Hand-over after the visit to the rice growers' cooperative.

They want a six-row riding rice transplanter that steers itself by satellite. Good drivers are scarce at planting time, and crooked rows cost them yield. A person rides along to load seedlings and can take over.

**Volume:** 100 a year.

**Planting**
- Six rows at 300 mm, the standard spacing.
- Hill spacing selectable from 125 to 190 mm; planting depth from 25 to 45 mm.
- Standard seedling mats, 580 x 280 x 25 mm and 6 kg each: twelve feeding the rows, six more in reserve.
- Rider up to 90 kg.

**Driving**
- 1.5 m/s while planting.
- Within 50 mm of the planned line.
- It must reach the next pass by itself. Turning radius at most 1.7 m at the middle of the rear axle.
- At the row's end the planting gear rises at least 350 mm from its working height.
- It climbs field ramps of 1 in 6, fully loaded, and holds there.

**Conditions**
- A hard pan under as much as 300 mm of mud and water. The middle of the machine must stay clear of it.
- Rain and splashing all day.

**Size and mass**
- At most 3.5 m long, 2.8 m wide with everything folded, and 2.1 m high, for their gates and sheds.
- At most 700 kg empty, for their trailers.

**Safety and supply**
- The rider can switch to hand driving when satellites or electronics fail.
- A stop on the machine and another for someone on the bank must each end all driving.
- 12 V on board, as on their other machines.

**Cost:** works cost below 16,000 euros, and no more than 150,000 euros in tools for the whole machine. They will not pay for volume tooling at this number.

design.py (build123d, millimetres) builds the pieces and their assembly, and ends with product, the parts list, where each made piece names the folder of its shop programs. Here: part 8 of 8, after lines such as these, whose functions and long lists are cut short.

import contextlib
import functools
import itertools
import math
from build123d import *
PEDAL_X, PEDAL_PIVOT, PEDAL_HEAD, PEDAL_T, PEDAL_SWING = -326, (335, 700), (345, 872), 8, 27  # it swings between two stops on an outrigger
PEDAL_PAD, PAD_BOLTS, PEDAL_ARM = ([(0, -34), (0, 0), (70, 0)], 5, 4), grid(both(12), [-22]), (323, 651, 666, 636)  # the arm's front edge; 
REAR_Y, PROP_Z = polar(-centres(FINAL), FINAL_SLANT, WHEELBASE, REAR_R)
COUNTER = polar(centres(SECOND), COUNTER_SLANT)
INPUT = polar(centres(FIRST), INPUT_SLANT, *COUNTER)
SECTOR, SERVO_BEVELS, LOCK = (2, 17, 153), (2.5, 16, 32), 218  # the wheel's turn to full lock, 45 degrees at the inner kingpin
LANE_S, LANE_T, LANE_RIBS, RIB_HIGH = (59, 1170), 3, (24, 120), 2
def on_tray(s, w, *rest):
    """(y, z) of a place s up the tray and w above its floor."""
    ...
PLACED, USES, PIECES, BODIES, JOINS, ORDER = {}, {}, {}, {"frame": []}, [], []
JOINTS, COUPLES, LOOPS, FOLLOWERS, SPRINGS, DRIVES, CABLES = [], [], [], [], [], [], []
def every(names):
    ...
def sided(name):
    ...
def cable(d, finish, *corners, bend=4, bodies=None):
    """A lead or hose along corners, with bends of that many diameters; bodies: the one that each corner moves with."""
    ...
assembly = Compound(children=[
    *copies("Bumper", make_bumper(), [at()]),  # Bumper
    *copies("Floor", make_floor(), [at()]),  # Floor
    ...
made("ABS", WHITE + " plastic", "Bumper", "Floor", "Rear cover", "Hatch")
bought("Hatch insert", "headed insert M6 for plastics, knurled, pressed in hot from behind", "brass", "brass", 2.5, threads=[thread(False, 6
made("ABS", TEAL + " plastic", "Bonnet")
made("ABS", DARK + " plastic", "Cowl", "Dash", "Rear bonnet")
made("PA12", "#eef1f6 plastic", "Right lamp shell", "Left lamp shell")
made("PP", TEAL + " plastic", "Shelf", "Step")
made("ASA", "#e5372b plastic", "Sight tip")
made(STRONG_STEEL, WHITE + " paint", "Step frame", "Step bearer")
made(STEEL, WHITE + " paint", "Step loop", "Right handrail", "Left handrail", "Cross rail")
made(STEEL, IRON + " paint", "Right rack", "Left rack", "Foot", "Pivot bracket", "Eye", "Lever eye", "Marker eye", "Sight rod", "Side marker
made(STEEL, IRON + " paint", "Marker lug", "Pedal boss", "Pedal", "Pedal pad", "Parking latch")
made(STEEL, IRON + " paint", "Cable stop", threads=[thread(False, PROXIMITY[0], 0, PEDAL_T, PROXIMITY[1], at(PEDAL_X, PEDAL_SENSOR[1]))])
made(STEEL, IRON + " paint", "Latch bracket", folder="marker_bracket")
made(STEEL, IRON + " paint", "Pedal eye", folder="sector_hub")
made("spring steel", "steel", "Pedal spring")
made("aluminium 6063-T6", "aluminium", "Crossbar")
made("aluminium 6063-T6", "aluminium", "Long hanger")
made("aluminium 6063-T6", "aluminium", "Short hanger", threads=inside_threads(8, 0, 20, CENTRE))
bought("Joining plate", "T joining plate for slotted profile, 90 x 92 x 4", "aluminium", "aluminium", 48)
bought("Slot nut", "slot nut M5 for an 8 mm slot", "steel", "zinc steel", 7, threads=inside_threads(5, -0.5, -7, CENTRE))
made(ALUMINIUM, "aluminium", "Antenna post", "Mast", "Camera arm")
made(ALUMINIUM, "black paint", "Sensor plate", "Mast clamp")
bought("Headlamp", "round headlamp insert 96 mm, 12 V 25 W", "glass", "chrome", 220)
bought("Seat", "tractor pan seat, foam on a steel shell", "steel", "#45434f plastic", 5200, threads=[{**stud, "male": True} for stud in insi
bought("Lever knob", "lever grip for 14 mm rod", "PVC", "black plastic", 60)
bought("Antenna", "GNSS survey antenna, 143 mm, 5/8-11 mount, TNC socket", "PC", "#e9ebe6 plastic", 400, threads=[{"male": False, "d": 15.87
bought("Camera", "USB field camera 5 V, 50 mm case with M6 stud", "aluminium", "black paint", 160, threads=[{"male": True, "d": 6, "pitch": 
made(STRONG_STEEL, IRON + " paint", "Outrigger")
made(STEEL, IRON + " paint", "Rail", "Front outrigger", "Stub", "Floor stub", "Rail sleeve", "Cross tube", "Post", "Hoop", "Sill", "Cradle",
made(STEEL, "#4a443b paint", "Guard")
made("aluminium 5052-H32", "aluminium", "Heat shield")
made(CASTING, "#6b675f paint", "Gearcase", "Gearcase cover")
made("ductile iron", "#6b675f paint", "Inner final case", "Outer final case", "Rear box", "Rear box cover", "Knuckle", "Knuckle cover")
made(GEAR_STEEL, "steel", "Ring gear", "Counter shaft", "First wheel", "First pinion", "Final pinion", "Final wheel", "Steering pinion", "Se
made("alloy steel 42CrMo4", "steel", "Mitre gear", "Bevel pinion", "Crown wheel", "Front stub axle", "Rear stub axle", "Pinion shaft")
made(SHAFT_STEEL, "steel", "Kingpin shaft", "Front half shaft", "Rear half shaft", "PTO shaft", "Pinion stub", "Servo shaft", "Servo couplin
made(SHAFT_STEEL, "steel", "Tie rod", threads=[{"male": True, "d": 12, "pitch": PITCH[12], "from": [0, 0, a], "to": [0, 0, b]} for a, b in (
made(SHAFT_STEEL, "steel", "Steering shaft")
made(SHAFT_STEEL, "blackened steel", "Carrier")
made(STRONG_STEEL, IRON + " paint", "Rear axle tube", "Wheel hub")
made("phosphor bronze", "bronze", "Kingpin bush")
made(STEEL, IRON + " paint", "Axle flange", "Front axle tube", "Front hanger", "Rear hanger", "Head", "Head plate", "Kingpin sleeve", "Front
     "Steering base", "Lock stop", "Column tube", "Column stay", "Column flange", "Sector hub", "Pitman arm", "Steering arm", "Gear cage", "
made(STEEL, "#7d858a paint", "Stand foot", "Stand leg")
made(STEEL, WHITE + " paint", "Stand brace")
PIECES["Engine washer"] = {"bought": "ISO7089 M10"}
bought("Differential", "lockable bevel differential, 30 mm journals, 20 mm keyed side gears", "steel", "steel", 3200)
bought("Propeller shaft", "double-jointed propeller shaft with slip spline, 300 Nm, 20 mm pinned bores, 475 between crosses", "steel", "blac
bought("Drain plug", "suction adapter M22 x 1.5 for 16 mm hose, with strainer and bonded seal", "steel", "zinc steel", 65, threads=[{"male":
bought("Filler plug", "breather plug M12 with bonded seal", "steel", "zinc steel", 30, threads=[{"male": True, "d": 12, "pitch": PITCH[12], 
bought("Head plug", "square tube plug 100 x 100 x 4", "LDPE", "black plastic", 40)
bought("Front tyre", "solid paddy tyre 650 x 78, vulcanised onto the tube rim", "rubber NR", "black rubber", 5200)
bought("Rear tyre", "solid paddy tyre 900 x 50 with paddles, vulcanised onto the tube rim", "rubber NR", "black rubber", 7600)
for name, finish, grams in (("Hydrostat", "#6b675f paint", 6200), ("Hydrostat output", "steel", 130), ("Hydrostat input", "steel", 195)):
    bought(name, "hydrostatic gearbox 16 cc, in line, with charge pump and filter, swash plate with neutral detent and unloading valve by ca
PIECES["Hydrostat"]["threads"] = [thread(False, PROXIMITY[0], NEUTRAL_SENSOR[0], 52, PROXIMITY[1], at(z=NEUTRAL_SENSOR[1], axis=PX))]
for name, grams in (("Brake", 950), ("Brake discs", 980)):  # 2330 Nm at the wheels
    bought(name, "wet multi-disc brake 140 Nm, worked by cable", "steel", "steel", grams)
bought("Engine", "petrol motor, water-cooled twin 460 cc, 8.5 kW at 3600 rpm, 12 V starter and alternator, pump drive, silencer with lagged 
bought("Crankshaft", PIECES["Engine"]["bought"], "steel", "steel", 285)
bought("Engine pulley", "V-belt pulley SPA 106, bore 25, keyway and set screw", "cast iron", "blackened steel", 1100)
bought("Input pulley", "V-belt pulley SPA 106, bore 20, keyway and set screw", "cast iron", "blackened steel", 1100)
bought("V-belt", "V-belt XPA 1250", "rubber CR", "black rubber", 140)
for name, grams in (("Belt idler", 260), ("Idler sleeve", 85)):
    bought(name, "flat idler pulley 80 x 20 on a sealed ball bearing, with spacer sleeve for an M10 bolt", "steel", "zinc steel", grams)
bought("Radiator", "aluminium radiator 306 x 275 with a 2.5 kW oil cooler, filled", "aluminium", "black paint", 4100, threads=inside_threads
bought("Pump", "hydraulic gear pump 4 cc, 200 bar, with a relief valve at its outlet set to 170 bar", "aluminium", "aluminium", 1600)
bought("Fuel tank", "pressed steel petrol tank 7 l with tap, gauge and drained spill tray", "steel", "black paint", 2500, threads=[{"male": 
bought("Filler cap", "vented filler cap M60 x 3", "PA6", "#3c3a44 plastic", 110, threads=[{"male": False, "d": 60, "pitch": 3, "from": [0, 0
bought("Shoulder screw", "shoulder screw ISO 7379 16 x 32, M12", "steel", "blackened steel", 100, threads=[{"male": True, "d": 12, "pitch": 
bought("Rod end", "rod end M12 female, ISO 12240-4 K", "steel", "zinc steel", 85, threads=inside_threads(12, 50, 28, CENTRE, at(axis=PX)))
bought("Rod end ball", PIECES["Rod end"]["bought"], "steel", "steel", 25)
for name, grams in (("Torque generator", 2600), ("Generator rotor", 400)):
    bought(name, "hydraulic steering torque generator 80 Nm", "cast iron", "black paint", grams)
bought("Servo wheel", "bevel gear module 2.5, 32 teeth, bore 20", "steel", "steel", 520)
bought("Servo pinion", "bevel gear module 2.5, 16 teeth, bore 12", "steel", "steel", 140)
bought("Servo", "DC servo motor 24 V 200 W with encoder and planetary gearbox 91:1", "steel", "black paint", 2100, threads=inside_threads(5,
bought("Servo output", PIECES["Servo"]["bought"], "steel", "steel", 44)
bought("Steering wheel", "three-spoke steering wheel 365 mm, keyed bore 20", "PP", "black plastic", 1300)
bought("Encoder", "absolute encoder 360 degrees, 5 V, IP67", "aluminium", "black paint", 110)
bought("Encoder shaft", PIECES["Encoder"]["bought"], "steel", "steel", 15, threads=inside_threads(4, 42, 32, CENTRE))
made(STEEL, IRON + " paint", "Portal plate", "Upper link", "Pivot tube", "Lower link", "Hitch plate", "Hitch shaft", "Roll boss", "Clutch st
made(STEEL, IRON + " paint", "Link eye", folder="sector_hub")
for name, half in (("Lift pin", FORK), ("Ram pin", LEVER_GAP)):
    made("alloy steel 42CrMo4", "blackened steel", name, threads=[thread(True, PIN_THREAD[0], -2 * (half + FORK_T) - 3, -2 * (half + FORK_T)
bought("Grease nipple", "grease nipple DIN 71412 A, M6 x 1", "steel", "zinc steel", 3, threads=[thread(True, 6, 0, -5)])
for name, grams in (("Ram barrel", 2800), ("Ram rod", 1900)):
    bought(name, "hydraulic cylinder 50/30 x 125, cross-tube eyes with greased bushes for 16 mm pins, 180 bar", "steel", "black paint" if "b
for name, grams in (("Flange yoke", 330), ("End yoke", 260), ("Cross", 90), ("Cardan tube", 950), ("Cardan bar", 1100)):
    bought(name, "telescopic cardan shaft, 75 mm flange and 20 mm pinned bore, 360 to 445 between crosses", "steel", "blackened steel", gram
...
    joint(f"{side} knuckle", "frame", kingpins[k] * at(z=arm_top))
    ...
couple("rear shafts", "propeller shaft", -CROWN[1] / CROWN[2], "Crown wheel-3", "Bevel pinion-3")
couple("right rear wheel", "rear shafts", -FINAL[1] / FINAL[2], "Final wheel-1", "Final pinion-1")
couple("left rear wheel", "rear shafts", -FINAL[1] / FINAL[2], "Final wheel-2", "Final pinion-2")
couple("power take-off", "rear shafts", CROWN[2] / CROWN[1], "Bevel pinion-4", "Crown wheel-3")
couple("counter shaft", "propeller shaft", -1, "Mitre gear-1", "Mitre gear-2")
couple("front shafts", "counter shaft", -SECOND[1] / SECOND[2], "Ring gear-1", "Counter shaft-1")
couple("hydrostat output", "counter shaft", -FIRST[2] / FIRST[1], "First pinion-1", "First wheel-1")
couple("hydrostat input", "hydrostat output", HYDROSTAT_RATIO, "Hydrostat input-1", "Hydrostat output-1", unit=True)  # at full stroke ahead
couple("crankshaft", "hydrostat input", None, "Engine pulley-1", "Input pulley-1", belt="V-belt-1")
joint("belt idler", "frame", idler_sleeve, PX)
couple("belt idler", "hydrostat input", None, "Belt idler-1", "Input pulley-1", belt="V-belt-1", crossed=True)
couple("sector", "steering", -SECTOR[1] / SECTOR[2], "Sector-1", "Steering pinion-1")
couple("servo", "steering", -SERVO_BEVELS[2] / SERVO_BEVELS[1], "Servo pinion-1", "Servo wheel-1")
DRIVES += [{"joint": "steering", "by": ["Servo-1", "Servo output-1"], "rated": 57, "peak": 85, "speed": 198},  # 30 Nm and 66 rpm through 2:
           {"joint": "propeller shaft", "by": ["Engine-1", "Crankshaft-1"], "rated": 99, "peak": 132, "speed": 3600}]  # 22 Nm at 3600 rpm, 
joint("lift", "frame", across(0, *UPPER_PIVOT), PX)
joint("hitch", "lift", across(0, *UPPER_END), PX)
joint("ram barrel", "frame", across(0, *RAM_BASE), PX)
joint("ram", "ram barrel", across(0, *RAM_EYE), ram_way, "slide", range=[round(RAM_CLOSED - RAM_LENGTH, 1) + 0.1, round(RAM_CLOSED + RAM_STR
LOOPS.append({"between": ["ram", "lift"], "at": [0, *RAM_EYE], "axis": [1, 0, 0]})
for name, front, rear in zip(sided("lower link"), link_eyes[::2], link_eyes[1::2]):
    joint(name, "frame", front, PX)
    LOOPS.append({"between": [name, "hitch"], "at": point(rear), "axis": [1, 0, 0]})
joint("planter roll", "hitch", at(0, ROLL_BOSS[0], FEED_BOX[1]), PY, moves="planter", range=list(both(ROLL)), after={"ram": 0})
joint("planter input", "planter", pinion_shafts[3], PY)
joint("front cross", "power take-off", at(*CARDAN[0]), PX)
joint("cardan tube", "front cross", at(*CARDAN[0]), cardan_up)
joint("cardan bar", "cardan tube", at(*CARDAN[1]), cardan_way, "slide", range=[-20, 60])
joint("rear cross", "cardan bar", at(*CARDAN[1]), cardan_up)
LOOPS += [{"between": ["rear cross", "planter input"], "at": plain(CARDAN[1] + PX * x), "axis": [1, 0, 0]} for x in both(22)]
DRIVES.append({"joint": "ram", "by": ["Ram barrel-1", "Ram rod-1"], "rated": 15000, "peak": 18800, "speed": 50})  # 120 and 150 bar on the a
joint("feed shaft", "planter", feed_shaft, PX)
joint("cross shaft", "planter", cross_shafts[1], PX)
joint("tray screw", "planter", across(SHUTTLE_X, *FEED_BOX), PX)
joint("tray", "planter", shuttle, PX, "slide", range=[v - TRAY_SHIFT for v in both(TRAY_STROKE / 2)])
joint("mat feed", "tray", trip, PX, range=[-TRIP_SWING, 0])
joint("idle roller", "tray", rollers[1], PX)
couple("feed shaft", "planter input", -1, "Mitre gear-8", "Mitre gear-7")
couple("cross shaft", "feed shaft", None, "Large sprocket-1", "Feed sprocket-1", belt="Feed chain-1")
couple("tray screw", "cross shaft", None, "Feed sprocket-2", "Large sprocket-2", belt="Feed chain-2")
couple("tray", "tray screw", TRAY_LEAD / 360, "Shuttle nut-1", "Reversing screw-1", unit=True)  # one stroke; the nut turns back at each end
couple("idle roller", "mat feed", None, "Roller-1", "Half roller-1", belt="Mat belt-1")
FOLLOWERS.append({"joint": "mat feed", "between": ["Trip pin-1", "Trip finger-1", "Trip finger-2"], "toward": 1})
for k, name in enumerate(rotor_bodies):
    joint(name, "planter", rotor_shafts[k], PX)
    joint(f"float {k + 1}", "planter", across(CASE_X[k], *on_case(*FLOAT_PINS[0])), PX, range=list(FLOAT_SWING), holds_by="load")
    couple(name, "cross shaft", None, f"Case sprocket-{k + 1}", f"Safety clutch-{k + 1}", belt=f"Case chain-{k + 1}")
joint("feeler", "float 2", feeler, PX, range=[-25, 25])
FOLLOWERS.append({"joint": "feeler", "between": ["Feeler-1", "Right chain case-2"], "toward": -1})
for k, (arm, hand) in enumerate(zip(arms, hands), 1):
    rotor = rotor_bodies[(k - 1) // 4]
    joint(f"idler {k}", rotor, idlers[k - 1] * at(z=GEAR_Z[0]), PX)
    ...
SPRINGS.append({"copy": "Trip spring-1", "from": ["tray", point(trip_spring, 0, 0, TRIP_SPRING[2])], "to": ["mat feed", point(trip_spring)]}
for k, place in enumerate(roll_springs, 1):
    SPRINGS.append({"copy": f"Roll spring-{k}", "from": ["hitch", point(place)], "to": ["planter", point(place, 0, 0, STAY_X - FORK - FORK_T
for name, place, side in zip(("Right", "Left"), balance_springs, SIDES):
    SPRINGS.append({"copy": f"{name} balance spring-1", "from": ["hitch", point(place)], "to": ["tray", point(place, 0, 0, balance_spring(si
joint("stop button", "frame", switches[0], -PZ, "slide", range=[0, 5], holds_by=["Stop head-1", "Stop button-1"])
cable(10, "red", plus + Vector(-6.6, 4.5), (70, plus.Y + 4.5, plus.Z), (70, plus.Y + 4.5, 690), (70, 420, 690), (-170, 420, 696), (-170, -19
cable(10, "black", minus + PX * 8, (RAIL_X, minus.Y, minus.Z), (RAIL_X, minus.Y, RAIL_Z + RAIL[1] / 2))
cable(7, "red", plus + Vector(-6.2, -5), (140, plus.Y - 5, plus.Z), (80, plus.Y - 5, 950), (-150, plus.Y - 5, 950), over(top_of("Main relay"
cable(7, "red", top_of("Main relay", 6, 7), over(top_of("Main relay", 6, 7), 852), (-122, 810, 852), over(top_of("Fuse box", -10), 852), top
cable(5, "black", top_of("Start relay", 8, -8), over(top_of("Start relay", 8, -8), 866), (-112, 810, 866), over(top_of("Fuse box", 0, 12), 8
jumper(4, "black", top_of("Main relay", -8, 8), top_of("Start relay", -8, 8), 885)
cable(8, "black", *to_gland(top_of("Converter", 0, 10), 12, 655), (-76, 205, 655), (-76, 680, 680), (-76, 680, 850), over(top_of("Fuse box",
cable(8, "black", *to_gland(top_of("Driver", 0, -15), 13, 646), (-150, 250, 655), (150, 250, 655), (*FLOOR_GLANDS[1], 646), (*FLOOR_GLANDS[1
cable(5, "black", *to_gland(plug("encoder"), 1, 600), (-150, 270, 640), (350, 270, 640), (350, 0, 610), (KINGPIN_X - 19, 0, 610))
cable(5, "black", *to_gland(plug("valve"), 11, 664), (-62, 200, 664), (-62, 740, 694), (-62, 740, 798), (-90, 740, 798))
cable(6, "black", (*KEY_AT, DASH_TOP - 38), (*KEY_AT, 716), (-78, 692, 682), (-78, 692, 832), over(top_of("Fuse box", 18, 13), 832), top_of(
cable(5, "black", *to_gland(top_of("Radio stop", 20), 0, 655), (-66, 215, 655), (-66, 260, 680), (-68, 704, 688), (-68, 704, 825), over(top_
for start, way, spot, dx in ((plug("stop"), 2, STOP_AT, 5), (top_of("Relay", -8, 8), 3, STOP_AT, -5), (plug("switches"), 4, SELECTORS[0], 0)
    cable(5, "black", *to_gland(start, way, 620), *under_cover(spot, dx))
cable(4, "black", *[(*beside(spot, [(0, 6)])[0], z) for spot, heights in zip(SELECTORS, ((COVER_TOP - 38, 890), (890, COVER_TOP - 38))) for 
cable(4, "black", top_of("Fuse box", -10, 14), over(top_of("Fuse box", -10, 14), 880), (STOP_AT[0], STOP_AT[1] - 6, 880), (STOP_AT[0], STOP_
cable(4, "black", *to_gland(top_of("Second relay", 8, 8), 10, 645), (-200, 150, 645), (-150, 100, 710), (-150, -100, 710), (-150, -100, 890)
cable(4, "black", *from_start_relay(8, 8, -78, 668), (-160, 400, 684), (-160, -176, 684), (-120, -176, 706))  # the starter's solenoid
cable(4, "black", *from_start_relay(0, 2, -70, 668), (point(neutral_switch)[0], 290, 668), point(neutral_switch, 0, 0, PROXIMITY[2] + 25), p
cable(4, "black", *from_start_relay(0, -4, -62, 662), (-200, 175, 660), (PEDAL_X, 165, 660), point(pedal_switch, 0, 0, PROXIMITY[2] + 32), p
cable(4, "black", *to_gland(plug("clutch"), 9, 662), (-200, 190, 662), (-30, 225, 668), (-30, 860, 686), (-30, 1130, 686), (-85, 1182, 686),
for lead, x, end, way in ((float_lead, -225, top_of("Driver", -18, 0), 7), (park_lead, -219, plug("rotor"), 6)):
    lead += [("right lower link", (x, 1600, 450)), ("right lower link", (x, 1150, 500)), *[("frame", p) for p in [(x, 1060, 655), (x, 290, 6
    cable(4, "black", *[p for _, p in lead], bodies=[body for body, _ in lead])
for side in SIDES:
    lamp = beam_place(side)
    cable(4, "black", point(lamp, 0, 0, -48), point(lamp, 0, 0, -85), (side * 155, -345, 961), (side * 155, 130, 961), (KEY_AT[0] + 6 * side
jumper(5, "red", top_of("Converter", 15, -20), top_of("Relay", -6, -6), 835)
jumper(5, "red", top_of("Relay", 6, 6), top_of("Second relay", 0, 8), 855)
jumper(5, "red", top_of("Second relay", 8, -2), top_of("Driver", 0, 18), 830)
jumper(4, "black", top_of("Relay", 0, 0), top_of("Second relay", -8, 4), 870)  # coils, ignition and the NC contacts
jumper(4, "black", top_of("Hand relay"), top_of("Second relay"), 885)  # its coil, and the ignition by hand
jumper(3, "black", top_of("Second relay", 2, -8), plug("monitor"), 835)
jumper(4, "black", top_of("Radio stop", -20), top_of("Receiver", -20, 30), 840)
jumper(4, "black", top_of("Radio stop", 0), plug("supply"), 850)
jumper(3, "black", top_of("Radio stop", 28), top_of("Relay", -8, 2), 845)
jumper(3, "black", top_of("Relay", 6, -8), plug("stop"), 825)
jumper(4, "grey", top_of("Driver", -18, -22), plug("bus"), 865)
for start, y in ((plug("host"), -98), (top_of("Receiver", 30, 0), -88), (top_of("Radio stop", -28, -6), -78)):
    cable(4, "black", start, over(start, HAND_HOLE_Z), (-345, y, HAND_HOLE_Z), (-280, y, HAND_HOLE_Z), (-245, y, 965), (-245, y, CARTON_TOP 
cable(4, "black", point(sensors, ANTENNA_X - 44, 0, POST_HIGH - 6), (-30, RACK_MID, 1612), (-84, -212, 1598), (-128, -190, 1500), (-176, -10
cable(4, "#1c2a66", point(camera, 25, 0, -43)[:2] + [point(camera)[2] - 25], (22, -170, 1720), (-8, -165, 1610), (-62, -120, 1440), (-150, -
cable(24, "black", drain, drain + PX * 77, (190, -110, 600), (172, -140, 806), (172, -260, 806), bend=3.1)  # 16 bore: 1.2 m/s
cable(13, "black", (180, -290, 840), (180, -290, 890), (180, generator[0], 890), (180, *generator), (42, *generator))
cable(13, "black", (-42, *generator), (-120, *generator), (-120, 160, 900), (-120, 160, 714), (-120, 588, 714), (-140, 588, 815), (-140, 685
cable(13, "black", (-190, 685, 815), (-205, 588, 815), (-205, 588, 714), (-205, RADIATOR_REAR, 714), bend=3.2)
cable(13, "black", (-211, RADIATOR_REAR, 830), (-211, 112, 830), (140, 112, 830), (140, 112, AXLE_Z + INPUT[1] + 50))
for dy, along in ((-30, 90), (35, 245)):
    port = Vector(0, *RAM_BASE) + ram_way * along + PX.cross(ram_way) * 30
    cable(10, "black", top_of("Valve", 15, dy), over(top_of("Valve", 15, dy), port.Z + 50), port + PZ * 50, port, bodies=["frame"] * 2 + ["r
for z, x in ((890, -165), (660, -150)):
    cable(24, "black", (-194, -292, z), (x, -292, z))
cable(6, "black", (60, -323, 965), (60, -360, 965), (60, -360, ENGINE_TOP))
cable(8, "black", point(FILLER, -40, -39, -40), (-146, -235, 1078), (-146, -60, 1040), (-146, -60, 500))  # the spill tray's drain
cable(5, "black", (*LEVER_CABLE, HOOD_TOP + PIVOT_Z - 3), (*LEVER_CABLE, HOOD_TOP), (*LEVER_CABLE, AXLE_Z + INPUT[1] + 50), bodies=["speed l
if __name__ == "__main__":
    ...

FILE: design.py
    cable(5, "black", (PEDAL_X, *PEDAL_ARM[:2]), (PEDAL_X, 222, PEDAL_ARM[1]), (-240, 222, PROP_Z), (-120, 222, PROP_Z), (-120, COUNTER[0] + 37, PROP_Z), bodies=["brake pedal"] + ["frame"] * 4)
    cable(5, "black", (PEDAL_X, *PEDAL_ARM[::3]), (PEDAL_X, 212, PEDAL_ARM[3]), (-220, 236, 540), (135, 236, 540), (135, 236, 690), (135, INPUT[0] + 52, 690), bodies=["brake pedal"] + ["frame"] * 5)

    product = {
        "name": "Autonomous six-row rice transplanter", "yearly": 100,
        "pieces": PIECES, "bodies": BODIES, "joins": JOINS, "joints": JOINTS, "loops": LOOPS, "couples": COUPLES, "followers": FOLLOWERS, "springs": SPRINGS,
        "drives": DRIVES, "cables": CABLES, "order": ORDER,
        "rolls": {"along": [0, -1, 0], "wheels": [list(pair) for pair in zip(sided("front wheel") + sided("rear wheel"), every(["Front tyre", "Rear tyre"]))], "driven_by": "right rear wheel"},
        "tools": [{"on": "Toolbar-1", "at": [0, *on_tray(LANE_S[1] / 2, 0)], "payload_kg": 72}],  # twelve mats of seedlings, which lie on the tray and shuttle with it
        "carries": [{"on": ["Seat-1"], "newtons": 900}, {"on": every("Shelf"), "newtons": 360}, {"on": every("Lane"), "newtons": 710}, {"on": ["Floor-1"], "newtons": 1000}, {"on": ["Step-1"], "newtons": 1000}],
        "spec": {"grams": 605000, "volts": 12},
        "show": [{"move": {"propeller shaft": 1530, "steering": 0, "ram": 0, **LEVEL}, "seconds": 3, "steady": True},
                 {"move": {"ram": -80, **LEVEL}, "seconds": 0.9},
                 {"move": {"steering": LOCK, "ram": -80, **LEVEL}, "seconds": 1.1},
                 {"move": {"steering": -60, "ram": 0, **LEVEL}, "seconds": 1.5}],
    }
